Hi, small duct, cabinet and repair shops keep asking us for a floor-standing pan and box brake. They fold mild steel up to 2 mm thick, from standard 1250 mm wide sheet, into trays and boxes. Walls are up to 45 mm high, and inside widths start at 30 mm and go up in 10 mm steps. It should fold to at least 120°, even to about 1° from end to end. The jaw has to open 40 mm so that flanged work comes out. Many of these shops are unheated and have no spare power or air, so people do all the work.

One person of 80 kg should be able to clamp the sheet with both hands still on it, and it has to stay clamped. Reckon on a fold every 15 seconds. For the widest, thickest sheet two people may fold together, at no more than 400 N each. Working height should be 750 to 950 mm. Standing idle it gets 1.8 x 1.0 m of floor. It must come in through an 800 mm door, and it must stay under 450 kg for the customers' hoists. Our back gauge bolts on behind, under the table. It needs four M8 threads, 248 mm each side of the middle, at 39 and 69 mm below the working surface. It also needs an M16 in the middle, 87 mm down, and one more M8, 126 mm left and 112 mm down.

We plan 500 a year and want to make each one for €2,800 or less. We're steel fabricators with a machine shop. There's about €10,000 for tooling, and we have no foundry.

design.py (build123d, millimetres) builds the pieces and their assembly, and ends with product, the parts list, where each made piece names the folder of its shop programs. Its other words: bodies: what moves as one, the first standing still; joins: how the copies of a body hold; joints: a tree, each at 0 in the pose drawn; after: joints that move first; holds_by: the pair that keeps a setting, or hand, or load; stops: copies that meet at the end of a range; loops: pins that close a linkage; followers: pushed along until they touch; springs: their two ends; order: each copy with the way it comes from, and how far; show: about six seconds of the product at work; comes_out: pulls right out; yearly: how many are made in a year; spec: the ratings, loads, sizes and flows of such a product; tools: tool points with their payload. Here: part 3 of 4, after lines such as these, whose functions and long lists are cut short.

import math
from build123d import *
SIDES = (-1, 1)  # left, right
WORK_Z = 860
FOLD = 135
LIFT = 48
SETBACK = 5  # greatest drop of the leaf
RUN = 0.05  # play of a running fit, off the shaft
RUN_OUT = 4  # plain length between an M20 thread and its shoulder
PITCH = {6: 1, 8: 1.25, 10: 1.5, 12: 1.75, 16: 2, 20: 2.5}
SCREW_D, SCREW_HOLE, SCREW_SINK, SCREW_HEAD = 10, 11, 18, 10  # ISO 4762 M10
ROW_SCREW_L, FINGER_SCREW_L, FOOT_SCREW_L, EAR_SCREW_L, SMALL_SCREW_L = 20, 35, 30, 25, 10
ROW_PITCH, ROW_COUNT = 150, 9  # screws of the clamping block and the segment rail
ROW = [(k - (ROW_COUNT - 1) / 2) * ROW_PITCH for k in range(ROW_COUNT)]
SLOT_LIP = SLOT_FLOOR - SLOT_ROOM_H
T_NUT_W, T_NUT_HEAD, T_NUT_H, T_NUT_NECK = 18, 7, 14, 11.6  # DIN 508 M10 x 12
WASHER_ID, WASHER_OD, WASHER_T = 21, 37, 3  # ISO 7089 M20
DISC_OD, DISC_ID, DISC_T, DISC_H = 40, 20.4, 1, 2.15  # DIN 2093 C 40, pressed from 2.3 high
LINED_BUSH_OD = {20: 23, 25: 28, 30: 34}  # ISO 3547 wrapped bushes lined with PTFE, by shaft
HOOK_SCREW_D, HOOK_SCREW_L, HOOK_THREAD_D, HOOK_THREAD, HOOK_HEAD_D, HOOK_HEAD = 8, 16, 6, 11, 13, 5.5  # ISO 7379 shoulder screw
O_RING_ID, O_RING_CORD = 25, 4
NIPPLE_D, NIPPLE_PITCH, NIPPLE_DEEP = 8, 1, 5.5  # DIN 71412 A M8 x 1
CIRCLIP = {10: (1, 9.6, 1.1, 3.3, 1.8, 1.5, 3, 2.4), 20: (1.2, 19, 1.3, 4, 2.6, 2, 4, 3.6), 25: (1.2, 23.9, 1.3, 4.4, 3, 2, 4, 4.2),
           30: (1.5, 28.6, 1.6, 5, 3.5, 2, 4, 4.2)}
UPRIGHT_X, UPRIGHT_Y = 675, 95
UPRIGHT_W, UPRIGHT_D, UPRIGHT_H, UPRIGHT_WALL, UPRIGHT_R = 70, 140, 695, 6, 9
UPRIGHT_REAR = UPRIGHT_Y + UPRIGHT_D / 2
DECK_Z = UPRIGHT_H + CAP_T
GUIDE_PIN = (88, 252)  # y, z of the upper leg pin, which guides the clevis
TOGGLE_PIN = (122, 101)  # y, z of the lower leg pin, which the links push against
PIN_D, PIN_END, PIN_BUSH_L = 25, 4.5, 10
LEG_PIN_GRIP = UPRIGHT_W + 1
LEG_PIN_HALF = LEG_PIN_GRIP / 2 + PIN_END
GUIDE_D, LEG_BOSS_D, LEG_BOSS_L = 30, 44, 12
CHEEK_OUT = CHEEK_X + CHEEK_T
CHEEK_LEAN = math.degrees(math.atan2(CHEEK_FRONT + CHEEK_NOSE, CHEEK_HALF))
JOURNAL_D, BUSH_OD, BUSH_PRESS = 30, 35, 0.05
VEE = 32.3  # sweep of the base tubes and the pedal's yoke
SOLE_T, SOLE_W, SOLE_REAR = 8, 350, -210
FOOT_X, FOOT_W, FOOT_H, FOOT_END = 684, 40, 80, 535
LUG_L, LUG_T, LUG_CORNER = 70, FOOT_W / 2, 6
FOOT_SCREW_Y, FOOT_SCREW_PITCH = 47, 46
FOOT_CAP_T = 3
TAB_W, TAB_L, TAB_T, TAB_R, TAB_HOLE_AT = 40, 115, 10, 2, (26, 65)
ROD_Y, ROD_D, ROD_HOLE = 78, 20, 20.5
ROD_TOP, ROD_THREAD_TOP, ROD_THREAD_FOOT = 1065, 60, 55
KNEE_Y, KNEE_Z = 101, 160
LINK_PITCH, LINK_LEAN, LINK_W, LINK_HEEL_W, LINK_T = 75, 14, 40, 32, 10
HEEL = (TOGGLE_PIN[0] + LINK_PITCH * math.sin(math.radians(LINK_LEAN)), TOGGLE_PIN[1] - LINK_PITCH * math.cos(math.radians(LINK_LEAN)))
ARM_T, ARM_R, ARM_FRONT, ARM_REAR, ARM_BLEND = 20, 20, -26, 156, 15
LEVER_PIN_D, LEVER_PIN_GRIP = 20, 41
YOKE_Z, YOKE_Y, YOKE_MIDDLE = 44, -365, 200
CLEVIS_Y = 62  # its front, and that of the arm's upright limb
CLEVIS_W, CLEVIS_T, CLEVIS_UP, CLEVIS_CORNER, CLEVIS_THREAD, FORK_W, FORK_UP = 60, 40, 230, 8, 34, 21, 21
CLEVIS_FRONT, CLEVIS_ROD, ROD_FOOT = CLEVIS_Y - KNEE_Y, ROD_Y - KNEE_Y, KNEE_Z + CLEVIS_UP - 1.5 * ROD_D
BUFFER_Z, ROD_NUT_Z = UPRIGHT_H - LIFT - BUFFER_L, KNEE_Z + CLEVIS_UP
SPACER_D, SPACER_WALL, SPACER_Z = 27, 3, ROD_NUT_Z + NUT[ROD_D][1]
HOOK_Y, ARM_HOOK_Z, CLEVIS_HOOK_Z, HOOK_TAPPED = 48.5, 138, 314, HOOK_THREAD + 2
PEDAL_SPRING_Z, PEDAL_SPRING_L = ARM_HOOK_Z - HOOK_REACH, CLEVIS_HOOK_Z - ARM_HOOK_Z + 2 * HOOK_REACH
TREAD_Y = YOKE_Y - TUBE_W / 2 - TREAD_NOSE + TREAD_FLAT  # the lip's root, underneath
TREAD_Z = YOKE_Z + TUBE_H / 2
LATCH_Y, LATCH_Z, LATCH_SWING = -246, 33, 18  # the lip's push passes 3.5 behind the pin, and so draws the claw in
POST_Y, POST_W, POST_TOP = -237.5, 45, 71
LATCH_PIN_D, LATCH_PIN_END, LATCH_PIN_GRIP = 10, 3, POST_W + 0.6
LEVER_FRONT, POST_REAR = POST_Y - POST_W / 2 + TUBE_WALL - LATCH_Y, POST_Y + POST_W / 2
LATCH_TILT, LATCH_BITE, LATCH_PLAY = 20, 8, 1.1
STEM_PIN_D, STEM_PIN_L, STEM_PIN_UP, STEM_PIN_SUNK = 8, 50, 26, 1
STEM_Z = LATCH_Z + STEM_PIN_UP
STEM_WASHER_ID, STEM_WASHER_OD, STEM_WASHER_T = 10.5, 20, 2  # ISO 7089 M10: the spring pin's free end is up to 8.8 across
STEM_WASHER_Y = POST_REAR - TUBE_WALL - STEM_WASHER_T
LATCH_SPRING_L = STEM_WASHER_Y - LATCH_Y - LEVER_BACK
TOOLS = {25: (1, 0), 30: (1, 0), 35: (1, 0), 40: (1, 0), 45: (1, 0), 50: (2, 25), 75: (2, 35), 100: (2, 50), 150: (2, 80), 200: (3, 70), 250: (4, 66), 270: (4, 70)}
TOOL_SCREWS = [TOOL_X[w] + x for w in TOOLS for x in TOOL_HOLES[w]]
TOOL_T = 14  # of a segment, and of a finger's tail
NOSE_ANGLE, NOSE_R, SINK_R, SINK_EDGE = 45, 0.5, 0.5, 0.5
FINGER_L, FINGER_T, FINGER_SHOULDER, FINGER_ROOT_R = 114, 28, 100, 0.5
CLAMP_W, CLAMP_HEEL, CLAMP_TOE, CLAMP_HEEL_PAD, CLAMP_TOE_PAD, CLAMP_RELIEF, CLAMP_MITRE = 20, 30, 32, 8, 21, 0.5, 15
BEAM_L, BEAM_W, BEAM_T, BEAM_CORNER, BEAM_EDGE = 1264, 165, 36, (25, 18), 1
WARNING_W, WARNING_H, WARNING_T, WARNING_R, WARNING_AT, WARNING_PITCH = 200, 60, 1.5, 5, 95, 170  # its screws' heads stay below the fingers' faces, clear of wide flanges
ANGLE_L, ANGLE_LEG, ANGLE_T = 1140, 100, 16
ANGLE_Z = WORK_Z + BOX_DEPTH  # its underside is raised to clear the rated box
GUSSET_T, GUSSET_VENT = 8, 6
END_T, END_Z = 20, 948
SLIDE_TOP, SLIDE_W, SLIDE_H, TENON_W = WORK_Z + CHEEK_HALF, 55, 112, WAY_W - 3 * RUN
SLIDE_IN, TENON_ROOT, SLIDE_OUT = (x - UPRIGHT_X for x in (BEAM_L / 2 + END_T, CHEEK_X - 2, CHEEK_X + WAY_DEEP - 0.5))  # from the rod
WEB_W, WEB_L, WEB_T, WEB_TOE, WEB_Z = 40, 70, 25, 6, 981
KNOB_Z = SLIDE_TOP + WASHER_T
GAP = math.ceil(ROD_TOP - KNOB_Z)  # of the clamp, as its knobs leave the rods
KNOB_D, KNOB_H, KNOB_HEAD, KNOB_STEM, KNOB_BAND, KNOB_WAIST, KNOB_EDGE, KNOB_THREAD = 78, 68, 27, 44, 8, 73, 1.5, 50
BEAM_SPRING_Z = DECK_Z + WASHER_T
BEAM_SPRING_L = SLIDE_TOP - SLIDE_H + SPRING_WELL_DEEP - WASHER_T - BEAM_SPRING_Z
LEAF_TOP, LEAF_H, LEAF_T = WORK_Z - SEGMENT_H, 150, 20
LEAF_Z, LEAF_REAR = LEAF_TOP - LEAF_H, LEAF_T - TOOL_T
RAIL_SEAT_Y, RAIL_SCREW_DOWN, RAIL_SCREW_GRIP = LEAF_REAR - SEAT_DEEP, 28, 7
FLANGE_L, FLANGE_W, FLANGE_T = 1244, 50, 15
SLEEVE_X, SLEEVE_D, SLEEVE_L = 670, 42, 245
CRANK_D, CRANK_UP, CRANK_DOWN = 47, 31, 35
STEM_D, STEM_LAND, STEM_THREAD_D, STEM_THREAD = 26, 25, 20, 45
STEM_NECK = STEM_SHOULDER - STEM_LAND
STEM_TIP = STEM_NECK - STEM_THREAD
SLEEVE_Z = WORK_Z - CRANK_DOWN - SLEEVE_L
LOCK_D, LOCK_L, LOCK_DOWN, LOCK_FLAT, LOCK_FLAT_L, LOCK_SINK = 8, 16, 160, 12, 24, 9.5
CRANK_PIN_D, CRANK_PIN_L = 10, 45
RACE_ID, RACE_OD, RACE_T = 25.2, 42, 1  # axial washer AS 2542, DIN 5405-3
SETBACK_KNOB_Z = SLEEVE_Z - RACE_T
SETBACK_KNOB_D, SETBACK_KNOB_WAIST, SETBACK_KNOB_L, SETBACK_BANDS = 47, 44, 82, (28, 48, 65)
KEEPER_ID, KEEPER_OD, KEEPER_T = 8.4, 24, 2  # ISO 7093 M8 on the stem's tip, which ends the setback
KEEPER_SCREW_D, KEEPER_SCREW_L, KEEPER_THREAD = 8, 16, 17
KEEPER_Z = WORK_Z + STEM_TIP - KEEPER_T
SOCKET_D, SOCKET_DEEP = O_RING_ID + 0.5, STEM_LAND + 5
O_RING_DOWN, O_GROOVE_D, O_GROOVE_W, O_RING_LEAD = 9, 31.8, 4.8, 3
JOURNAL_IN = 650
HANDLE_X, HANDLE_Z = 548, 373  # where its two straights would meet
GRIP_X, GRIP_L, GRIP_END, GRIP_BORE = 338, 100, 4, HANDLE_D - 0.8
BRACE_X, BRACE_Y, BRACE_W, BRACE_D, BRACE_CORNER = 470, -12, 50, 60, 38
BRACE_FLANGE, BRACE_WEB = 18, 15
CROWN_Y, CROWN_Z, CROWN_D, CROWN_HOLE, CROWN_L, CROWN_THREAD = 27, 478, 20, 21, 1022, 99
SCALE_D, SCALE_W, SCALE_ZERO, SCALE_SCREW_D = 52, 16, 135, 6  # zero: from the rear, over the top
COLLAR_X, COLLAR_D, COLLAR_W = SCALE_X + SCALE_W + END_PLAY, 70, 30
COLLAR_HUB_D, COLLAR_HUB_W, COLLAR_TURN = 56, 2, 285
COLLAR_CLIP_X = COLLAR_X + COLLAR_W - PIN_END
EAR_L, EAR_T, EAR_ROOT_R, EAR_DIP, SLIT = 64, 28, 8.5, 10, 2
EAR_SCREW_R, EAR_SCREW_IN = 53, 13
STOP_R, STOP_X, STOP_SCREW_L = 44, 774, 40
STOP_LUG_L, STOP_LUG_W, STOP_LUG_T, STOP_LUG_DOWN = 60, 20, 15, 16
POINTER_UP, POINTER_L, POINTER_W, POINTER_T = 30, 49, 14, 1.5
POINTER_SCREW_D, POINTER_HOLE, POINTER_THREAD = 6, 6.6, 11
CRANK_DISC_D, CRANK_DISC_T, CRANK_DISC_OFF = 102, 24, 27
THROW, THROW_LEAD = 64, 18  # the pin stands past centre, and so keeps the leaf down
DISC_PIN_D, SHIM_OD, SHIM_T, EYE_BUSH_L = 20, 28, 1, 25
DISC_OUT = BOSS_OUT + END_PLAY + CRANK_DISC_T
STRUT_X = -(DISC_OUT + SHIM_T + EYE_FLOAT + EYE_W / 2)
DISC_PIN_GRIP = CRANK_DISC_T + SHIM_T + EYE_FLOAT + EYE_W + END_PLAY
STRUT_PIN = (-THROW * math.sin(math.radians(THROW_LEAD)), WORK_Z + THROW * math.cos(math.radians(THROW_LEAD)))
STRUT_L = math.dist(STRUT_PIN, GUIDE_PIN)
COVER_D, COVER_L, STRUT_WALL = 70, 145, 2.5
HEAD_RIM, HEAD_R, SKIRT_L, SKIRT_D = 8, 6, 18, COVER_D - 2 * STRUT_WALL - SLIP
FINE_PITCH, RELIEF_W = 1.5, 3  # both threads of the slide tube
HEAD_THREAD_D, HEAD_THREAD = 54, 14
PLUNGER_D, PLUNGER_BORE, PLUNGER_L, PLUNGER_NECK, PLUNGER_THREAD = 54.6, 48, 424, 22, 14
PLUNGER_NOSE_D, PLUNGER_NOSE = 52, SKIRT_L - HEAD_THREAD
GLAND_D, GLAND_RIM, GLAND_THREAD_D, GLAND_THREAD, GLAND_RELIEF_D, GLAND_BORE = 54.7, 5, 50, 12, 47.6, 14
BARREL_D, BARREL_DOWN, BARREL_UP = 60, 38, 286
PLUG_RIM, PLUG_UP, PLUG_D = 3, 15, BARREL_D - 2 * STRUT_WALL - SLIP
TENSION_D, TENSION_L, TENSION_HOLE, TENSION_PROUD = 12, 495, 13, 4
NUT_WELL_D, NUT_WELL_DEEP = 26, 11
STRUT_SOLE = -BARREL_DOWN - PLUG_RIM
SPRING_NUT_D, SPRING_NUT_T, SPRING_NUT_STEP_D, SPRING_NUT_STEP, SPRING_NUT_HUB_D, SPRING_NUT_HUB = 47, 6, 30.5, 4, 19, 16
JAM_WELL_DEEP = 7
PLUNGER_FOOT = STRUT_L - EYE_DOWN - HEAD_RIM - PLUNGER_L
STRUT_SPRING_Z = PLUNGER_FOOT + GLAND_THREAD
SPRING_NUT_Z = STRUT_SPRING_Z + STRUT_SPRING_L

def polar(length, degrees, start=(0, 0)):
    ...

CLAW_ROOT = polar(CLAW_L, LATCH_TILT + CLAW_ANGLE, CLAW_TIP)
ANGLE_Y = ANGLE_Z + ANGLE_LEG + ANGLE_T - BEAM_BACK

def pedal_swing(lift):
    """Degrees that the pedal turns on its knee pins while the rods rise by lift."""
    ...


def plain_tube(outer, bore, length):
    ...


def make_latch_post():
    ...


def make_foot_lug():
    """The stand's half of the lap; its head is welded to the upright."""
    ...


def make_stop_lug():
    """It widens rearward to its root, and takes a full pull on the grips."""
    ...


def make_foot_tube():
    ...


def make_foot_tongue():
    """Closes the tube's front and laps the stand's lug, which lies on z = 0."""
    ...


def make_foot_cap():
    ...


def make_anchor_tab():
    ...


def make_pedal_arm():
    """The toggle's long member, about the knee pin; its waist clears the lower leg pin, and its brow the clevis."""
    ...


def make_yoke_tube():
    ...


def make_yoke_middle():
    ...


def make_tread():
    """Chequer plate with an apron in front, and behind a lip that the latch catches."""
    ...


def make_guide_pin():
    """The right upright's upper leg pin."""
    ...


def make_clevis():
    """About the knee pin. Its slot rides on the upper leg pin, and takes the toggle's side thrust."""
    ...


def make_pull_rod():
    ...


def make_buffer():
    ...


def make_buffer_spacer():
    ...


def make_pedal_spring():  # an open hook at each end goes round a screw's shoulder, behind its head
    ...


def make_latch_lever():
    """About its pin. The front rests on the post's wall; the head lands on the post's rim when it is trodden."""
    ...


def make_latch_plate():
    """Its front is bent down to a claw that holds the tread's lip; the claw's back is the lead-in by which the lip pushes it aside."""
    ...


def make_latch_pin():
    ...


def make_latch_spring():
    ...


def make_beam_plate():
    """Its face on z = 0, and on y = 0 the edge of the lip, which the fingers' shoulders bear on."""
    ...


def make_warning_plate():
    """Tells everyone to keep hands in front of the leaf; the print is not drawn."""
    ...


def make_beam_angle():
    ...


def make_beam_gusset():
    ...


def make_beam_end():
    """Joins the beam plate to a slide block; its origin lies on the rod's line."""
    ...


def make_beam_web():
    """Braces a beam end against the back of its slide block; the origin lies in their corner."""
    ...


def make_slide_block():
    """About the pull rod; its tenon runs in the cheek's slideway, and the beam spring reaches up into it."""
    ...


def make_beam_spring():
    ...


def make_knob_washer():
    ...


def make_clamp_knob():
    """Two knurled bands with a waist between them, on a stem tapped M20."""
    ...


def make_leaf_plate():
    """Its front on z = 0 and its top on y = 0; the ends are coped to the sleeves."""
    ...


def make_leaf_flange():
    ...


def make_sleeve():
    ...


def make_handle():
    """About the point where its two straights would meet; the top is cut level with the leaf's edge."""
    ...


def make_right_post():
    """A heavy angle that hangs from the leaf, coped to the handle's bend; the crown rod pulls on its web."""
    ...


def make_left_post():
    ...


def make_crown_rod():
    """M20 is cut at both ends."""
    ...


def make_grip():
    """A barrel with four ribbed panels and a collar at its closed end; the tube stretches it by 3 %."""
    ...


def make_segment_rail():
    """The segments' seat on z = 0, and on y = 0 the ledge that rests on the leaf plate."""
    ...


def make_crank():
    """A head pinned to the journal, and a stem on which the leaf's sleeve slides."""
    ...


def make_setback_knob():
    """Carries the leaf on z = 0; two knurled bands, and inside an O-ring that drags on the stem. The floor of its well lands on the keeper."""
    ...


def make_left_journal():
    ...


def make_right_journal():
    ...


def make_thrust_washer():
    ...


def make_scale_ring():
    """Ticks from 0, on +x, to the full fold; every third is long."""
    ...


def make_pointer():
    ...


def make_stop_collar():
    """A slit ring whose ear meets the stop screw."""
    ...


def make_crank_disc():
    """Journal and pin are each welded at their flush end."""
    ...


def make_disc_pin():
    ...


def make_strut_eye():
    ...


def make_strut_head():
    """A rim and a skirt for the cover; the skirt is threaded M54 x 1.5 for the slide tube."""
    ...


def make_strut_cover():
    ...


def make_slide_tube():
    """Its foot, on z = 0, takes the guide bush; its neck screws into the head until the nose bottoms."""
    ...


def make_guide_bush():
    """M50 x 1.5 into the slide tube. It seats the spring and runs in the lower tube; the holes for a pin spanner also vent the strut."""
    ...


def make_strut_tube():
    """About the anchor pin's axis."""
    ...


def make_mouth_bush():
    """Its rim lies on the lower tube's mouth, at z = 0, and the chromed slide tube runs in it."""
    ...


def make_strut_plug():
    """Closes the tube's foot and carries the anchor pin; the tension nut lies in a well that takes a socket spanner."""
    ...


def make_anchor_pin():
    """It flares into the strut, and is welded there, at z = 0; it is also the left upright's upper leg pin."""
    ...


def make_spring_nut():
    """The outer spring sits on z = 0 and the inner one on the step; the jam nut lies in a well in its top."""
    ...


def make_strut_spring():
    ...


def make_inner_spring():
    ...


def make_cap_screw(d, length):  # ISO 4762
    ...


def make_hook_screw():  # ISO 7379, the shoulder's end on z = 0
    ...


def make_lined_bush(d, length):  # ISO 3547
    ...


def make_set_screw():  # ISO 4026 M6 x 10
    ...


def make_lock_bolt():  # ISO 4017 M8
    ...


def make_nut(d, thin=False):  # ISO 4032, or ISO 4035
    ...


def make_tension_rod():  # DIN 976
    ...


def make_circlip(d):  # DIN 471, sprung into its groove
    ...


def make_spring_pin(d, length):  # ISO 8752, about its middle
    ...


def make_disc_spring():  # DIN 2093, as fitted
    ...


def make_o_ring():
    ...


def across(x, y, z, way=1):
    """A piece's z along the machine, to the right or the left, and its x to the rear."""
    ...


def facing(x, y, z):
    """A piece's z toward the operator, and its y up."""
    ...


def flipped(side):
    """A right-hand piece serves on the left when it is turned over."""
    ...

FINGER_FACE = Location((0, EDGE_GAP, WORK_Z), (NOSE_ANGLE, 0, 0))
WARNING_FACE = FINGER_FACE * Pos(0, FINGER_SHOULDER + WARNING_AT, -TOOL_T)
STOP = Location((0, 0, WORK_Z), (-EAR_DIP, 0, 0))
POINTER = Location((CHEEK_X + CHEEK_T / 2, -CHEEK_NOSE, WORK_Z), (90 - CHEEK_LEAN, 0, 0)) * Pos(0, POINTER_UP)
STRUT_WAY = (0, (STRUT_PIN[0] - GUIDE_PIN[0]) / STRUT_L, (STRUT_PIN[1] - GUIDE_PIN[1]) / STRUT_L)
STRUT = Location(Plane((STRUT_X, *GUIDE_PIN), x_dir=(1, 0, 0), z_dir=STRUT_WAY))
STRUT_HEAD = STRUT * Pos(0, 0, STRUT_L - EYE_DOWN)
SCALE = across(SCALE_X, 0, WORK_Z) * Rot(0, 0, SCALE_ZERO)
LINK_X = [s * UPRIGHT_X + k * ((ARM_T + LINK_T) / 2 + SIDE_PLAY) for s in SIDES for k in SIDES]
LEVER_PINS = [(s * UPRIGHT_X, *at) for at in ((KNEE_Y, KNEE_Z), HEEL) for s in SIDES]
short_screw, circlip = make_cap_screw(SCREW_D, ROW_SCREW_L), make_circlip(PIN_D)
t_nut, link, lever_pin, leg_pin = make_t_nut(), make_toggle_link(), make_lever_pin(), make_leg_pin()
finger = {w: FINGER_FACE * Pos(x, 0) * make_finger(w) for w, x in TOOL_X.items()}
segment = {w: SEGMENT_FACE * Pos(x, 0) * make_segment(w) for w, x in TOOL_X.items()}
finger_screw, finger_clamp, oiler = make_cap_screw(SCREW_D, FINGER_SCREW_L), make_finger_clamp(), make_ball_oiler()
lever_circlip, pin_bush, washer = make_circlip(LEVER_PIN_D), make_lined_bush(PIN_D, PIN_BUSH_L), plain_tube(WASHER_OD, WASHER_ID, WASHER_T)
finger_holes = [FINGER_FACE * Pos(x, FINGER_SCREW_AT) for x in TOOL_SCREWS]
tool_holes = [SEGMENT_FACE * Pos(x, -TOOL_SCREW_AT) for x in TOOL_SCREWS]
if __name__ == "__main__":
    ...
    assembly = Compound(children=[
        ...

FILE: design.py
        Pos(0, POST_Y, SOLE_T) * make_latch_post(),  # Latch post-1
        *[across(s * FOOT_X, UPRIGHT_REAR, FOOT_H / 2, s) * make_foot_lug() for s in SIDES],  # Foot lug
        *[across(s * FOOT_X, UPRIGHT_REAR + LUG_L, FOOT_H / 2, s) * make_foot_tongue() for s in SIDES],  # Foot tongue
        *[facing(s * FOOT_X, FOOT_END - FOOT_CAP_T, FOOT_H / 2) * make_foot_tube() for s in SIDES],  # Foot tube
        *[facing(s * FOOT_X, FOOT_END, FOOT_H / 2) * make_foot_cap() for s in SIDES],  # Foot cap
        *[Pos(s * (FOOT_X - FOOT_W / 2), FOOT_END - FOOT_CAP_T, TAB_T / 2) * flipped(s) * make_anchor_tab() for s in SIDES],  # Anchor tab
        *[across(s * (FOOT_X + LUG_T - SCREW_HEAD), UPRIGHT_REAR + FOOT_SCREW_Y, (FOOT_H + up * FOOT_SCREW_PITCH) / 2, s) * make_cap_screw(SCREW_D, FOOT_SCREW_L) for s in SIDES for up in SIDES],  # Foot screw

        *[across(s * UPRIGHT_X, KNEE_Y, KNEE_Z) * make_pedal_arm() for s in SIDES],  # Pedal arm
        *[Pos(s * YOKE_MIDDLE / 2, YOKE_Y, YOKE_Z) * flipped(s) * Rot(0, 0, VEE) * make_yoke_tube() for s in SIDES],  # Yoke tube
        Pos(-YOKE_MIDDLE / 2, YOKE_Y, YOKE_Z) * make_yoke_middle(),  # Yoke middle-1
        Pos(0, TREAD_Y, TREAD_Z) * make_tread(),  # Tread-1
        *[across(x, *TOGGLE_PIN) * Rot(0, 0, LINK_LEAN - 90) * link for x in LINK_X],  # Toggle link
        *[across(x - PIN_BUSH_L / 2, *TOGGLE_PIN) * pin_bush for x in LINK_X],  # Link bush
        *[across(x - ARM_T / 2, y, z) * make_lined_bush(LEVER_PIN_D, ARM_T) for x, y, z in LEVER_PINS],  # Arm bush
        *[across(s * (UPRIGHT_X + UPRIGHT_W / 2), *GUIDE_PIN, -s) * make_lined_bush(GUIDE_D, LEG_BOSS_L) for s in SIDES],  # Outer bush
        *[across(s * (UPRIGHT_X - UPRIGHT_W / 2), *GUIDE_PIN, s) * make_lined_bush(PIN_D, LEG_BOSS_L) for s in SIDES],  # Leg bush
        *[across(*at) * lever_pin for at in LEVER_PINS],  # Lever pin
        *[across(x + k * LEVER_PIN_GRIP / 2, y, z, k) * lever_circlip for x, y, z in LEVER_PINS for k in SIDES],  # Lever circlip
        *[across(s * UPRIGHT_X, *TOGGLE_PIN, -s) * leg_pin for s in SIDES],  # Leg pin

        *[across(s * UPRIGHT_X + k * LEG_PIN_GRIP / 2, *TOGGLE_PIN, k) * circlip for s in SIDES for k in SIDES],  # Leg circlip
        across(UPRIGHT_X, *GUIDE_PIN, -1) * make_guide_pin(),  # Guide pin-1
        across(UPRIGHT_X - LEG_PIN_GRIP / 2, *GUIDE_PIN, -1) * circlip,  # Guide circlip-1
        *[across(s * (UPRIGHT_X - LEG_PIN_HALF), *at, -s) * oiler for at in (TOGGLE_PIN, GUIDE_PIN) for s in SIDES],  # Pin oiler
        *[across(s * UPRIGHT_X, KNEE_Y, KNEE_Z) * make_clevis() for s in SIDES],  # Clevis
        *[Pos(s * UPRIGHT_X, ROD_Y, ROD_FOOT) * make_pull_rod() for s in SIDES],  # Pull rod
        *[Pos(s * UPRIGHT_X, ROD_Y, ROD_NUT_Z) * make_nut(ROD_D) for s in SIDES],  # Rod nut
        *[Pos(s * UPRIGHT_X, ROD_Y, SPACER_Z) * make_buffer_spacer() for s in SIDES],  # Buffer spacer
        *[Pos(s * UPRIGHT_X, ROD_Y, BUFFER_Z - WASHER_T) * washer for s in SIDES],  # Buffer washer
        *[Pos(s * UPRIGHT_X, ROD_Y, BUFFER_Z) * make_buffer() for s in SIDES],  # Buffer
        *[facing(s * UPRIGHT_X, CLEVIS_Y, z) * make_hook_screw() for z in (CLEVIS_HOOK_Z, ARM_HOOK_Z) for s in SIDES],  # Hook screw
        *[Pos(s * UPRIGHT_X, HOOK_Y, PEDAL_SPRING_Z) * make_pedal_spring() for s in SIDES],  # Pedal spring

        across(0, LATCH_Y, LATCH_Z) * make_latch_lever(),  # Latch lever-1
        Location((0, *CLAW_ROOT), (LATCH_TILT, 0, 0)) * make_latch_plate(),  # Latch plate-1
        across(0, LATCH_Y, LATCH_Z) * make_latch_pin(),  # Latch pin-1
        *[across(s * LATCH_PIN_GRIP / 2, LATCH_Y, LATCH_Z, s) * make_circlip(LATCH_PIN_D) for s in SIDES],  # Latch circlip
        facing(0, LATCH_Y + LEVER_FRONT + STEM_PIN_SUNK + STEM_PIN_L / 2, STEM_Z) * make_spring_pin(STEM_PIN_D, STEM_PIN_L),  # Latch stem-1
        facing(0, STEM_WASHER_Y, STEM_Z) * make_latch_spring(),  # Latch spring-1
        facing(0, STEM_WASHER_Y + STEM_WASHER_T, STEM_Z) * plain_tube(STEM_WASHER_OD, STEM_WASHER_ID, STEM_WASHER_T),  # Latch washer-1

        FINGER_FACE * Pos(0, FINGER_SHOULDER, -TOOL_T) * make_beam_plate(),  # Beam plate-1
        facing(0, ANGLE_Y, ANGLE_Z) * make_beam_angle(),  # Beam angle-1
        *[across(s * (ANGLE_L - GUSSET_T) / 2, ANGLE_Y - ANGLE_T, ANGLE_Z + ANGLE_T) * make_beam_gusset() for s in SIDES],  # Beam gusset
        *[across(s * (BEAM_L + END_T) / 2, ROD_Y, END_Z) * make_beam_end() for s in SIDES],  # Beam end
        *[Location((s * UPRIGHT_X, ROD_Y, SLIDE_TOP), (0, 0, 90 - 90 * s)) * make_slide_block() for s in SIDES],  # Slide block
        *[Pos(s * (UPRIGHT_X + SLIDE_IN), ROD_Y + SLIDE_W / 2, WEB_Z) * flipped(s) * make_beam_web() for s in SIDES],  # Beam web
        finger[25],  # Finger 25-1
        finger[30],  # Finger 30-1
        finger[35],  # Finger 35-1
        finger[40],  # Finger 40-1
        finger[45],  # Finger 45-1
        finger[50],  # Finger 50-1
        finger[75],  # Finger 75-1
        finger[100],  # Finger 100-1
        finger[150],  # Finger 150-1
        finger[200],  # Finger 200-1
        finger[250],  # Finger 250-1
        finger[270],  # Finger 270-1
        *[hole * Pos(0, 0, -SCREW_HEAD) * finger_screw for hole in finger_holes],  # Finger screw
        *[hole * Pos(0, 0, -FINGER_T) * finger_clamp for hole in finger_holes],  # Finger clamp
        WARNING_FACE * make_warning_plate(),  # Warning plate-1
        *[WARNING_FACE * Pos(s * WARNING_PITCH / 2, 0, WARNING_T) * make_cap_screw(POINTER_SCREW_D, SMALL_SCREW_L) for s in SIDES],  # Warning screw
        *[Pos(s * UPRIGHT_X, ROD_Y, BEAM_SPRING_Z) * make_beam_spring() for s in SIDES],  # Beam spring
        *[Pos(s * UPRIGHT_X, ROD_Y, z) * washer for z in (DECK_Z, BEAM_SPRING_Z + BEAM_SPRING_L) for s in SIDES],  # Seat washer
        *[Pos(s * UPRIGHT_X, ROD_Y, SLIDE_TOP - DISC_H) * flipped(-k) * Pos(0, 0, -DISC_H) * make_disc_spring() for k in SIDES for s in SIDES],  # Disc spring
        *[Pos(s * UPRIGHT_X, ROD_Y, SLIDE_TOP) * make_knob_washer() for s in SIDES],  # Knob washer
        *[Pos(s * UPRIGHT_X, ROD_Y, KNOB_Z) * make_clamp_knob() for s in SIDES],  # Clamp knob

        facing(0, -TOOL_T, LEAF_TOP) * make_leaf_plate(),  # Leaf plate-1
        Pos(0, LEAF_REAR + FLANGE_W / 2, LEAF_Z + FLANGE_T / 2) * make_leaf_flange(),  # Leaf flange-1
        *[Pos(s * SLEEVE_X, 0, SLEEVE_Z) * make_sleeve() for s in SIDES],  # Sleeve
        Pos(-BRACE_X, BRACE_Y, LEAF_Z) * make_left_post(),  # Left post-1
        Pos(BRACE_X, BRACE_Y, LEAF_Z) * make_right_post(),  # Right post-1
        *[facing(s * HANDLE_X, 0, HANDLE_Z) * flipped(s) * make_handle() for s in SIDES],  # Handle
        *[across(s * GRIP_X, 0, HANDLE_Z, s) * Rot(0, 0, 30 * s) * make_grip() for s in SIDES],  # Grip
        across(0, CROWN_Y, CROWN_Z) * make_crown_rod(),  # Crown rod-1
        *[across(s * (BRACE_X + BRACE_WEB), CROWN_Y, CROWN_Z, s) * washer for s in SIDES],  # Crown washer
        *[across(s * (BRACE_X + BRACE_WEB + WASHER_T), CROWN_Y, CROWN_Z, s) * Rot(0, 0, 30) * make_nut(CROWN_D) for s in SIDES],  # Crown nut
        facing(0, 0, LEAF_TOP) * make_segment_rail(),  # Segment rail-1
        *[Location((x, RAIL_SEAT_Y + RAIL_SCREW_GRIP, LEAF_TOP - RAIL_SCREW_DOWN), (-90, 0, 0)) * short_screw for x in ROW],  # Rail screw
        segment[25],  # Segment 25-1
        segment[30],  # Segment 30-1
        segment[35],  # Segment 35-1
        segment[40],  # Segment 40-1
        segment[45],  # Segment 45-1
        segment[50],  # Segment 50-1
        segment[75],  # Segment 75-1
        segment[100],  # Segment 100-1
        segment[150],  # Segment 150-1
        segment[200],  # Segment 200-1
        segment[250],  # Segment 250-1
        segment[270],  # Segment 270-1
        *[hole * Pos(0, 0, -SCREW_HEAD) * short_screw for hole in tool_holes],  # Tool screw
        *[hole * Pos(0, 0, -TOOL_T - SLOT_LIP) * t_nut for hole in tool_holes],  # T-nut
        *[Pos(s * SLEEVE_X, 0, WORK_Z) * make_crank() for s in SIDES],  # Crank
        *[facing(s * SLEEVE_X, -LOCK_FLAT - LOCK_L, WORK_Z - LOCK_DOWN) * make_lock_bolt() for s in SIDES],  # Lock bolt
        *[Pos(s * SLEEVE_X, 0, SETBACK_KNOB_Z) * plain_tube(RACE_OD, RACE_ID, RACE_T) for s in SIDES],  # Setback washer
        *[Pos(s * SLEEVE_X, 0, SETBACK_KNOB_Z) * make_setback_knob() for s in SIDES],  # Setback knob
        *[Pos(s * SLEEVE_X, 0, SETBACK_KNOB_Z - O_RING_DOWN) * make_o_ring() for s in SIDES],  # O-ring
        *[Pos(s * SLEEVE_X, 0, KEEPER_Z) * plain_tube(KEEPER_OD, KEEPER_ID, KEEPER_T) for s in SIDES],  # Keeper washer
        *[Location((s * SLEEVE_X, 0, KEEPER_Z), (180, 0, 0)) * make_cap_screw(KEEPER_SCREW_D, KEEPER_SCREW_L) for s in SIDES],  # Keeper screw
        across(-JOURNAL_IN, 0, WORK_Z, -1) * make_left_journal(),  # Left journal-1
        across(JOURNAL_IN, 0, WORK_Z) * make_right_journal(),  # Right journal-1
        *[facing(s * SLEEVE_X, 0, WORK_Z) * make_spring_pin(CRANK_PIN_D, CRANK_PIN_L) for s in SIDES],  # Crank pin
        *[across(s * (SLEEVE_X + CRANK_D / 2), 0, WORK_Z, s) * make_thrust_washer() for s in SIDES],  # Thrust washer

        SCALE * make_scale_ring(),  # Scale ring-1
        SCALE * facing(0, -(JOURNAL_D - RUN) / 2 - SMALL_SCREW_L, SCALE_W / 2) * make_set_screw(),  # Scale screw-1
        POINTER * make_pointer(),  # Pointer-1
        POINTER * Pos(0, 0, POINTER_T) * make_cap_screw(POINTER_SCREW_D, SMALL_SCREW_L),  # Pointer screw-1
        STOP * across(COLLAR_X, 0, 0) * make_stop_collar(),  # Stop collar-1
        STOP * Pos(COLLAR_X + EAR_SCREW_IN, EAR_SCREW_R, EAR_T / 2) * make_cap_screw(SCREW_D, EAR_SCREW_L),  # Collar screw-1
        across(COLLAR_CLIP_X, 0, WORK_Z) * make_circlip(JOURNAL_D),  # Collar circlip-1
        STOP * Pos(CHEEK_OUT, STOP_R, -STOP_LUG_DOWN) * make_stop_lug(),  # Stop lug-1
        STOP * Location((STOP_X, STOP_R, -EAR_T / 2 - STOP_SCREW_L), (180, 0, 0)) * make_cap_screw(SCREW_D, STOP_SCREW_L),  # Stop screw-1
        STOP * Location((STOP_X, STOP_R, -STOP_LUG_DOWN - STOP_LUG_T), (180, 0, 0)) * make_nut(SCREW_D),  # Stop nut-1

        across(-DISC_OUT, 0, WORK_Z) * Rot(0, 0, THROW_LEAD) * make_crank_disc(),  # Crank disc-1
        across(CRANK_DISC_T - DISC_OUT, *STRUT_PIN, -1) * make_disc_pin(),  # Disc pin-1
        across(-DISC_OUT, *STRUT_PIN, -1) * plain_tube(SHIM_OD, DISC_PIN_D, SHIM_T),  # Shim ring-1
        across(CRANK_DISC_T - DISC_OUT - DISC_PIN_GRIP, *STRUT_PIN, -1) * make_circlip(DISC_PIN_D),  # Eye circlip-1
        across(STRUT_X - EYE_BUSH_L / 2, *STRUT_PIN) * make_lined_bush(DISC_PIN_D, EYE_BUSH_L),  # Eye bush-1
        STRUT * Pos(0, 0, STRUT_L) * make_strut_eye(),  # Strut eye-1
        STRUT_HEAD * make_strut_head(),  # Strut head-1
        STRUT_HEAD * Pos(0, 0, -HEAD_RIM - COVER_L) * make_strut_cover(),  # Strut cover-1
        STRUT * Pos(0, 0, PLUNGER_FOOT) * make_slide_tube(),  # Slide tube-1
        STRUT * Pos(0, 0, PLUNGER_FOOT) * make_guide_bush(),  # Guide bush-1
        STRUT * make_strut_tube(),  # Strut tube-1
        STRUT * Pos(0, 0, BARREL_UP) * make_mouth_bush(),  # Mouth bush-1
        STRUT * make_strut_plug(),  # Strut plug-1
        across(STRUT_X + BARREL_D / 2, *GUIDE_PIN) * make_anchor_pin(),  # Anchor pin-1
        across(LEG_PIN_GRIP / 2 - UPRIGHT_X, *GUIDE_PIN) * circlip,  # Anchor circlip-1
        STRUT * Pos(0, 0, STRUT_SOLE - TENSION_PROUD + TENSION_L) * make_tension_rod(),  # Tension rod-1
        STRUT * Location((0, 0, STRUT_SOLE + NUT_WELL_DEEP), (180, 0, 0)) * make_nut(TENSION_D),  # Tension nut-1
        STRUT * Pos(0, 0, PLUG_UP) * make_nut(TENSION_D, thin=True),  # Preload nut-1
        STRUT * Pos(0, 0, SPRING_NUT_Z) * make_spring_nut(),  # Spring nut-1
        STRUT * Pos(0, 0, SPRING_NUT_Z + SPRING_NUT_T - JAM_WELL_DEEP) * make_nut(TENSION_D, thin=True),  # Jam nut-1
        STRUT * Pos(0, 0, STRUT_SPRING_Z) * make_strut_spring(),  # Strut spring-1
        STRUT * Pos(0, 0, STRUT_SPRING_Z) * make_inner_spring(),  # Inner spring-1
    ])

# ---------------------------------------------------------------- product

S235, S355, C45, TOOL_STEEL, FREE_CUTTING = "mild steel S235", "structural steel S355", "steel C45", "alloy steel 42CrMo4", "free-cutting steel 11SMnPb30"
BRONZE = "bronze CuSn12"
BLUE, WHITE, BLACK, BLACKENED, BRIGHT, ZINC = "#0560d2 paint", "#ebebeb paint", "#2d2d2d paint", "blackened steel", "steel", "zinc steel"
UP, DOWN, FRONT, REAR, LEFT, RIGHT = [0, 0, 1], [0, 0, -1], [0, -1, 0], [0, 1, 0], [-1, 0, 0], [1, 0, 0]
HANDS = ((1, "left", -1), (2, "right", 1))  # copy number, name, side
LINKS = list(zip(range(1, 5), ("left outer", "left inner", "right inner", "right outer"), LINK_X))
OFF_BEAM = [0, *polar(1, NOSE_ANGLE + 90)]
OFF_EAR = [0, *polar(1, 90 - EAR_DIP)]
OFF_CHEEK = [0, *polar(1, 180 - CHEEK_LEAN)]
TOOL_ROW = range(1, len(TOOL_SCREWS) + 1)


def made(material, finish, *names):
    return {name: {"folder": name.lower().replace(" ", "_"), "material": material, "finish": finish} for name in names}


def threaded(material, finish, name, *threads):
    return {name: {**made(material, finish, name)[name], "threads": list(threads)}}


def thread(male, d, start, end, pitch=None):
    """start and end: points, or heights on the piece's z axis."""
    start, end = ([0, 0, p] if isinstance(p, (int, float)) else list(p) for p in (start, end))
    return {"male": male, "d": d, "pitch": pitch or PITCH[d], "from": start, "to": end}


def bought_circlip(d, grams):
    thick, groove, width = CIRCLIP[d][:3]
    return {"bought": f"shaft circlip DIN 471 {d} x {thick}, groove {groove} x {width}", "material": "spring steel", "finish": BLACKENED, "grams": grams, "flexible": True}


def bought_pin(d, length, grams):
    return {"bought": f"slotted spring pin ISO 8752 {d} x {length}, heavy duty", "material": "spring steel", "finish": BRIGHT, "grams": grams}


def bought_bush(d, length, grams):
    return {"bought": f"wrapped composite bush {d} x {LINED_BUSH_OD[d]} x {length}", "material": "mild steel strip with sintered bronze and PTFE lining",
            "finish": "tin-plated steel", "grams": grams}


def copies(name, *numbers):
    return [f"{name}-{n}" for n in numbers]


def put(what, way=None, travel=60):
    step = {"put": [what] if isinstance(what, str) else what}
    return {**step, "from": list(way), "travel": travel} if way else step


def back(way):
    return [-v for v in way]


def both(joint, value):
    return {f"{hand} {joint}": value for _, hand, _ in HANDS}


def on_strut(z):
    return list((STRUT * Pos(0, 0, z)).position)


def clips(name, *pins):
    """Both circlips of each of these pins."""
    return [put(copies(name, *[2 * n - 1 for n in pins]), LEFT, 8), put(copies(name, *[2 * n for n in pins]), RIGHT, 8)]


GAP_TURN, SETBACK_TURN = 360 * GAP / PITCH[ROD_D], 360 * SETBACK / PITCH[STEM_THREAD_D]

# All welds are MAG fillets or butts; the leaf's flange has five stitches of 80. The beam's ends have legs of 12, and on the plate's
# back a butt weld that fills the bevel and is dressed flush: 52 MPa at most in a full fold. The beads are not drawn
WELDS = [
    *[pair for n, hand, _ in HANDS for pair in (
        (f"Upright cap-{n}", f"Upright-{n}"), ("Bed-1", f"Upright cap-{n}"), (f"{hand.title()} cheek-1", f"Upright cap-{n}"), (f"{hand.title()} cheek-1", "Bed-1"),
        (f"Hinge boss-{n}", f"{hand.title()} cheek-1"), (f"Base tube-{n}", f"Upright-{n}"), (f"Base tube-{n}", "Base plate-1"), (f"Foot lug-{n}", f"Upright-{n}"),
        (f"Outer boss-{n}", f"Upright-{n}"), (f"Inner boss-{n}", f"Upright-{n}"),
        (f"Foot tongue-{n}", f"Foot tube-{n}"), (f"Foot cap-{n}", f"Foot tube-{n}"), (f"Anchor tab-{n}", f"Foot tube-{n}"),
        (f"Yoke tube-{n}", "Yoke middle-1"), (f"Pedal arm-{n}", f"Yoke tube-{n}"), ("Tread-1", f"Yoke tube-{n}"),
        (f"Beam gusset-{n}", "Beam angle-1"), (f"Beam gusset-{n}", "Beam plate-1"), (f"Beam end-{n}", "Beam plate-1"), (f"Slide block-{n}", f"Beam end-{n}"),
        (f"Beam web-{n}", f"Beam end-{n}"), (f"Beam web-{n}", f"Slide block-{n}"),
        (f"Sleeve-{n}", "Leaf plate-1"), (f"{hand.title()} post-1", "Leaf plate-1"), (f"{hand.title()} post-1", "Leaf flange-1"),
        (f"Handle-{n}", "Leaf plate-1"), (f"Handle-{n}", f"{hand.title()} post-1"))],
    ("Base tube-1", "Base tube-2"), ("Latch post-1", "Base plate-1"), ("Stop lug-1", "Right cheek-1"), ("Tread-1", "Yoke middle-1"),
    ("Latch plate-1", "Latch lever-1"), ("Beam angle-1", "Beam plate-1"), ("Leaf flange-1", "Leaf plate-1"),
    ("Left journal-1", "Crank disc-1"), ("Disc pin-1", "Crank disc-1"), ("Strut eye-1", "Strut head-1"), ("Strut cover-1", "Strut head-1"),
    ("Strut plug-1", "Strut tube-1"), ("Anchor pin-1", "Strut tube-1"),
]

product = {
    "name": "Foot-clamp pan and box brake, 1270 x 2 mm",
    "yearly": 500,
    "pieces": {
        **made(S235, BLUE, "Upright", "Upright cap", "Left cheek", "Right cheek", "Hinge boss", "Bed", "Base tube", "Base plate", "Latch post", "Foot lug"),
        **made(S235, BLUE, "Outer boss", "Inner boss", "Beam angle", "Beam gusset"),
        **made(S355, BLUE, "Beam plate", "Beam end", "Beam web", "Slide block"),
        **made(S235, WHITE, "Leaf plate", "Leaf flange", "Sleeve"),
        **made(S355, WHITE, "Handle", "Left post", "Right post"),
        **made(S235, BLACK, "Foot tongue", "Foot tube", "Foot cap", "Anchor tab", "Yoke tube", "Yoke middle"),
        **made(S235, BLACK, "Strut eye", "Strut cover", "Strut tube", "Strut plug"),
        **made(S235, BLACKENED, "Latch lever", "Pointer", "Buffer spacer"),
        **made(S235, "#ffc800 paint", "Warning plate"),
        **made(S355, BLACK, "Pedal arm", "Tread", "Anchor pin"),
        **made(S355, BLACKENED, "Toggle link", "Latch plate", "Crank disc", "Disc pin", "Left journal"),
        **made(C45, BLACKENED, "Lever pin", "Leg pin", "Guide pin", "Latch pin", "Right journal", "Thrust washer", "Stop collar"),
        **made(C45, BRIGHT, "Clamping block", "Segment rail"),
        **made(C45, ZINC, "Knob washer"),
        **made(FREE_CUTTING, ZINC, "Scale ring"),
        **made(TOOL_STEEL, BRIGHT, *[f"{row} {w}" for row in ("Finger", "Segment") for w in TOOLS]),
        **made(BRONZE, "bronze", "Hinge bush", "Mouth bush"),
        **made("spring steel", BLACKENED, "Beam spring", "Pedal spring", "Latch spring", "Strut spring", "Inner spring"),
        **made("rubber NBR", "black rubber", "Grip"),
        **made("rubber PU", "black rubber", "Buffer"),
        **threaded(S355, BLUE, "Stop lug", thread(False, SCREW_D, (STOP_X - CHEEK_OUT, 0, 0), (STOP_X - CHEEK_OUT, 0, -STOP_LUG_T))),
        **threaded(S355, BLACKENED, "Clevis", thread(False, ROD_D, (CLEVIS_ROD, CLEVIS_UP, 0), (CLEVIS_ROD, CLEVIS_UP - CLEVIS_THREAD, 0))),
        **threaded(C45, BLACKENED, "Finger clamp", thread(False, SCREW_D, -CLAMP_RELIEF, -CLAMP_W)),
        **threaded(C45, BLACKENED, "Pull rod", thread(True, ROD_D, 0, ROD_THREAD_FOOT), thread(True, ROD_D, ROD_TOP - ROD_FOOT, ROD_TOP - ROD_FOOT - ROD_THREAD_TOP)),
        **threaded(C45, BLACKENED, "Clamp knob", thread(False, ROD_D, 0, KNOB_THREAD)),
        **threaded(C45, BLACKENED, "Crown rod", *[thread(True, CROWN_D, s * CROWN_L / 2, s * (CROWN_L / 2 - CROWN_THREAD)) for s in SIDES]),
        **threaded(C45, BLACKENED, "Crank", thread(True, STEM_THREAD_D, STEM_TIP, STEM_NECK - RUN_OUT)),
        **threaded(C45, BLACKENED, "Setback knob", thread(False, STEM_THREAD_D, -SOCKET_DEEP, -SETBACK_KNOB_L)),
        **threaded(S235, BLACK, "Strut head", thread(False, HEAD_THREAD_D, -HEAD_RIM - SKIRT_L, -HEAD_RIM - PLUNGER_NOSE, FINE_PITCH)),
        **threaded(S235, "chrome", "Slide tube", thread(True, HEAD_THREAD_D, PLUNGER_L - PLUNGER_NOSE, PLUNGER_L - PLUNGER_NECK, FINE_PITCH),
                   thread(False, GLAND_THREAD_D, 0, PLUNGER_THREAD, FINE_PITCH)),
        **threaded(BRONZE, "bronze", "Guide bush", thread(True, GLAND_THREAD_D, GLAND_THREAD, RELIEF_W, FINE_PITCH)),
        **threaded(C45, BLACKENED, "Spring nut", thread(False, TENSION_D, -SPRING_NUT_HUB, SPRING_NUT_T)),
        **{name: {"bought": f"ISO4762 M10x{ROW_SCREW_L}", "finish": BLACKENED} for name in ("Tool screw", "Block screw", "Rail screw")},
        "Finger screw": {"bought": f"ISO4762 M10x{FINGER_SCREW_L}", "finish": BLACKENED},
        "Hook screw": {"bought": "shoulder screw 8 x 16, M6, ISO 7379, 12.9", "material": "alloy steel 12.9", "finish": BLACKENED, "grams": 13.5,
                       "threads": [thread(True, HOOK_THREAD_D, 0, -HOOK_THREAD)]},
        "Foot screw": {"bought": f"ISO4762 M10x{FOOT_SCREW_L}", "finish": BLACKENED},
        "Collar screw": {"bought": f"ISO4762 M10x{EAR_SCREW_L}", "finish": BLACKENED},
        "Stop screw": {"bought": f"ISO4762 M10x{STOP_SCREW_L}", "finish": BLACKENED},
        "Pointer screw": {"bought": f"ISO4762 M6x{SMALL_SCREW_L}", "finish": BLACKENED},
        "Warning screw": {"bought": f"ISO4762 M6x{SMALL_SCREW_L}", "finish": BLACKENED},
        "Keeper screw": {"bought": f"ISO4762 M{KEEPER_SCREW_D}x{KEEPER_SCREW_L}", "finish": BLACKENED},

        "Tension rod": {"bought": f"ROD M{TENSION_D}x{TENSION_L}", "finish": ZINC},
        "Tension nut": {"bought": f"ISO4032 M{TENSION_D}", "finish": ZINC},
        **{name: {"bought": f"ISO4035 M{TENSION_D}", "finish": ZINC} for name in ("Preload nut", "Jam nut")},
        "Scale screw": {"bought": f"ISO4026 M6x{SMALL_SCREW_L}", "finish": BLACKENED},
        "Lock bolt": {"bought": f"ISO4017 M{LOCK_D}x{LOCK_L}", "finish": ZINC},
        "Stop nut": {"bought": "ISO4032 M10", "finish": ZINC},
        **{name: {"bought": "ISO4032 M20", "finish": BLACKENED} for name in ("Crown nut", "Rod nut")},
        **{name: {"bought": "ISO7089 M20", "finish": BLACKENED} for name in ("Seat washer", "Buffer washer")},
        "Crown washer": {"bought": "ISO7089 M20", "finish": ZINC},
        "Latch washer": {"bought": "ISO7089 M10", "finish": ZINC},
        "Keeper washer": {"bought": "large or penny washer ISO7093 M8, 24 x 2, zinc steel", "material": "mild steel", "finish": ZINC, "grams": 6.2},
        "Setback washer": {"bought": "axial washer AS 2542, 25 x 42 x 1, hardened", "material": "spring steel", "finish": BRIGHT, "grams": 7},
        "O-ring": {"bought": f"ORING {O_RING_ID}x{O_RING_CORD}"},
        "T-nut": {"bought": "T-slot nut DIN 508 M10 x 12", "material": "steel", "finish": BLACKENED, "grams": 20, "threads": [thread(False, SCREW_D, T_NUT_H - T_NUT_HEAD, -T_NUT_HEAD)]},
        **{name: bought_circlip(PIN_D, 1.8) for name in ("Leg circlip", "Guide circlip", "Anchor circlip")},
        "Lever circlip": bought_circlip(LEVER_PIN_D, 1.3),
        "Collar circlip": bought_circlip(JOURNAL_D, 3.2),
        "Eye circlip": bought_circlip(DISC_PIN_D, 1.3),
        "Latch circlip": bought_circlip(LATCH_PIN_D, 0.4),
        "Latch stem": bought_pin(STEM_PIN_D, STEM_PIN_L, 11),
        "Crank pin": bought_pin(CRANK_PIN_D, CRANK_PIN_L, 17),
        "Disc spring": {"bought": "disc spring DIN 2093 C, 40 x 20.4 x 1, 1020 N", "material": "spring steel 51CrV4", "finish": BLACKENED, "grams": 7.3},
        "Grease nipple": {"bought": "grease nipple M8x1, DIN 71412 A, straight", "material": "zinc steel", "finish": ZINC, "grams": 4.4, "threads": [thread(True, NIPPLE_D, -NIPPLE_DEEP, 0, NIPPLE_PITCH)]},
        **{name: {"bought": "drive-in ball oiler DIN 3410 F 6", "material": "brass", "finish": "brass", "grams": 1.4} for name in ("Ball oiler", "Pin oiler")},
        "Eye bush": bought_bush(DISC_PIN_D, EYE_BUSH_L, 19),
        "Arm bush": bought_bush(LEVER_PIN_D, ARM_T, 15.2),
        "Link bush": bought_bush(PIN_D, PIN_BUSH_L, 9.4),
        "Leg bush": bought_bush(PIN_D, LEG_BOSS_L, 11.3),
        "Outer bush": bought_bush(GUIDE_D, LEG_BOSS_L, 18.2),
        "Shim ring": {"bought": "shim ring 20 x 28 x 1, steel, DIN 988", "material": "steel strip, cold rolled", "finish": BRIGHT, "grams": 2.4},
    },
    "bodies": {
        "frame": copies("Upright", 1, 2),
        "rods": [c for name in ("Pull rod", "Clevis", "Rod nut", "Buffer spacer", "Buffer washer", "Buffer", "Hook screw", "Lever pin") for c in copies(name, 1, 2)]
                + copies("Lever circlip", 1, 2, 3, 4),
        "beam": ["Beam plate-1", "Beam angle-1", "Warning plate-1", *copies("Warning screw", 1, 2), *[c for name in ("Beam gusset", "Beam end", "Slide block", "Beam web", "Knob washer") for c in copies(name, 1, 2)],
                 *[f"Finger {w}-1" for w in TOOLS], *copies("Finger screw", *TOOL_ROW), *copies("Finger clamp", *TOOL_ROW), *copies("Seat washer", 3, 4), *copies("Disc spring", 1, 2, 3, 4)],
        "pedal": ["Tread-1", "Yoke middle-1", *copies("Yoke tube", 1, 2), *copies("Pedal arm", 1, 2), *copies("Lever pin", 3, 4), *copies("Lever circlip", 5, 6, 7, 8),
                  *copies("Arm bush", 1, 2, 3, 4), *copies("Hook screw", 3, 4)],
        **{f"{place} link": [f"Toggle link-{n}", f"Link bush-{n}"] for n, place, _ in LINKS},
        "guide pin": ["Guide pin-1", "Guide circlip-1", "Pin oiler-4"],
        **{f"{hand} clamp knob": [f"Clamp knob-{n}"] for n, hand, _ in HANDS},
        "latch": ["Latch lever-1", "Latch plate-1", "Latch stem-1"],
        "latch washer": ["Latch washer-1"],
        "cranks": ["Left journal-1", "Right journal-1", *[c for name in ("Crank", "Crank pin", "Thrust washer", "Keeper washer", "Keeper screw") for c in copies(name, 1, 2)],
                   "Scale ring-1", "Scale screw-1", "Crank disc-1", "Disc pin-1", "Shim ring-1", "Eye circlip-1", "Collar circlip-1"],
        "leaf": ["Leaf plate-1", "Leaf flange-1", "Left post-1", "Right post-1", "Crown rod-1", "Segment rail-1",
                 *[c for name in ("Sleeve", "Setback washer", "Handle", "Grip", "Crown washer", "Crown nut") for c in copies(name, 1, 2)], *copies("Rail screw", *range(1, ROW_COUNT + 1)),
                 *[f"Segment {w}-1" for w in TOOLS], *copies("Tool screw", *TOOL_ROW), *copies("T-nut", *TOOL_ROW)],
        **{f"{hand} setback knob": [f"Setback knob-{n}", f"O-ring-{n}"] for n, hand, _ in HANDS},
        **{f"{hand} lock bolt": [f"Lock bolt-{n}"] for n, hand, _ in HANDS},
        "collar": ["Stop collar-1", "Collar screw-1"],
        "strut foot": ["Strut tube-1", "Mouth bush-1", "Strut plug-1", "Anchor pin-1", "Anchor circlip-1", "Tension rod-1", "Tension nut-1", "Preload nut-1", "Spring nut-1", "Jam nut-1",
                       "Strut spring-1", "Inner spring-1", "Pin oiler-3"],
        "strut top": ["Strut head-1", "Strut eye-1", "Eye bush-1", "Strut cover-1", "Slide tube-1", "Guide bush-1"],
    },
    "joins": [
        *[[a, b, "weld"] for a, b in WELDS],
        *[[a, b, "press"] for n, hand, _ in HANDS for a, b in (
            (f"Hinge bush-{n}", f"{hand.title()} cheek-1"), (f"Hinge bush-{n}", f"Hinge boss-{n}"),
            *[(bush, f"Pedal arm-{n}") for bush in copies("Arm bush", n, n + 2)], (f"Outer bush-{n}", f"Outer boss-{n}"), (f"Leg bush-{n}", f"Inner boss-{n}"),
            (f"Buffer-{n}", f"Pull rod-{n}"),
            (f"Crank pin-{n}", f"Crank-{n}"), (f"Crank pin-{n}", f"{hand.title()} journal-1"), (f"Grip-{n}", f"Handle-{n}"), (f"Ball oiler-{n}", f"Hinge boss-{n}"))],
        *[[f"Link bush-{n}", f"Toggle link-{n}", "press"] for n, _, _ in LINKS],
        *[[f"Pin oiler-{n}", pin, "press"] for n, pin in enumerate([*copies("Leg pin", 1, 2), "Anchor pin-1", "Guide pin-1"], 1)],
        ["Latch stem-1", "Latch lever-1", "press"],
        ["Eye bush-1", "Strut eye-1", "press"],
        ["Mouth bush-1", "Strut tube-1", "press"],
        *[[f"{kind} circlip-{2 * n - k}", f"{kind} pin-{n}", "snap"] for kind, count in (("Lever", 4), ("Leg", 2), ("Latch", 1)) for n in range(1, count + 1) for k in (0, 1)],
        *[[f"{kind} circlip-1", shaft, "snap"] for kind, shaft in (("Guide", "Guide pin-1"), ("Anchor", "Anchor pin-1"), ("Eye", "Disc pin-1"), ("Collar", "Right journal-1"))],
        *[[f"O-ring-{n}", f"Setback knob-{n}", "snap"] for n, _, _ in HANDS],
    ],
    "joints": [
        {"name": "fold", "type": "hinge", "on": "frame", "moves": "cranks", "at": [0, 0, WORK_Z], "axis": LEFT, "range": [0, FOLD], "after": {"angle stop": FOLD}, "holds_by": "hand"},
        {"name": "lift", "type": "slide", "on": "frame", "moves": "rods", "at": [UPRIGHT_X, ROD_Y, DECK_Z], "axis": UP, "range": [0, LIFT], "after": {"latch": LATCH_SWING},
         "holds_by": ["Latch plate-1", "Tread-1"]},
        {"name": "pedal", "type": "hinge", "on": "rods", "moves": "pedal", "at": [0, KNEE_Y, KNEE_Z], "axis": LEFT, "range": [0, pedal_swing(LIFT)], "after": {"latch": LATCH_SWING}},
        *[{"name": f"{place} toggle", "type": "hinge", "on": "frame", "moves": f"{place} link", "at": [x, *TOGGLE_PIN], "axis": LEFT} for _, place, x in LINKS],
        {"name": "guide pin", "type": "hinge", "on": "frame", "moves": "guide pin", "at": [UPRIGHT_X, *GUIDE_PIN], "axis": LEFT},  # it rolls along the clevis's slot
        {"name": "latch", "type": "hinge", "on": "frame", "moves": "latch", "at": [0, LATCH_Y, LATCH_Z], "axis": LEFT, "range": [0, LATCH_SWING]},
        {"name": "latch washer", "type": "slide", "on": "latch", "moves": "latch washer", "at": [0, STEM_WASHER_Y, STEM_Z], "axis": FRONT, "range": [0, LATCH_SPRING_L / 2]},
        # Beam and leaf follow their knobs once both of a pair are backed off. The clamp knobs come off to free the beam, with the
        # pedal up so that it floats on its springs; they also go 0.6 of a turn under 0 to take up crown and stretch
        *[{"name": f"{hand} clamp knob", "type": "screw", "on": "rods", "moves": f"{hand} clamp knob", "at": [s * UPRIGHT_X, ROD_Y, KNOB_Z], "axis": UP,
           "pitch": PITCH[ROD_D], "range": [0, GAP_TURN], "comes_out": True, "after": {"right clamp knob": GAP_TURN} if s < 0 else {}} for _, hand, s in HANDS],
        {"name": "clamp gap", "type": "slide", "on": "rods", "moves": "beam", "at": [UPRIGHT_X, ROD_Y, SLIDE_TOP], "axis": UP, "range": [0, GAP]},
        *[{"name": f"{hand} setback knob", "type": "screw", "on": "cranks", "moves": f"{hand} setback knob", "at": [s * SLEEVE_X, 0, SLEEVE_Z], "axis": DOWN,
           "pitch": PITCH[STEM_THREAD_D], "range": [0, SETBACK_TURN], "after": {**both("lock bolt", 180), "right setback knob": SETBACK_TURN} if s < 0 else {}} for _, hand, s in HANDS],
        {"name": "setback", "type": "slide", "on": "cranks", "moves": "leaf", "at": [SLEEVE_X, 0, SLEEVE_Z], "axis": DOWN, "range": [0, SETBACK], "holds_by": ["Lock bolt-1", "Crank-1"]},
        *[{"name": f"{hand} lock bolt", "type": "screw", "on": "leaf", "moves": f"{hand} lock bolt", "at": [s * SLEEVE_X, -SLEEVE_D / 2, WORK_Z - LOCK_DOWN], "axis": FRONT,
           "pitch": PITCH[LOCK_D], "range": [0, 360 * LOCK_L / PITCH[LOCK_D]], "comes_out": True} for _, hand, s in HANDS],
        {"name": "angle stop", "type": "hinge", "on": "cranks", "moves": "collar", "at": [COLLAR_X + COLLAR_W / 2, 0, WORK_Z], "axis": RIGHT, "range": [0, COLLAR_TURN],
         "holds_by": ["Stop collar-1", "Right journal-1"]},
        {"name": "strut swing", "type": "hinge", "on": "frame", "moves": "strut foot", "at": [-UPRIGHT_X, *GUIDE_PIN], "axis": LEFT},
        {"name": "strut stroke", "type": "slide", "on": "strut foot", "moves": "strut top", "at": on_strut(BARREL_UP), "axis": list(STRUT_WAY)},
    ],
    "loops": [
        *[{"between": [f"{place} link", "pedal"], "at": [x, *HEEL], "axis": RIGHT} for _, place, x in LINKS],
        {"between": ["strut top", "cranks"], "at": [STRUT_X, *STRUT_PIN], "axis": RIGHT},
    ],
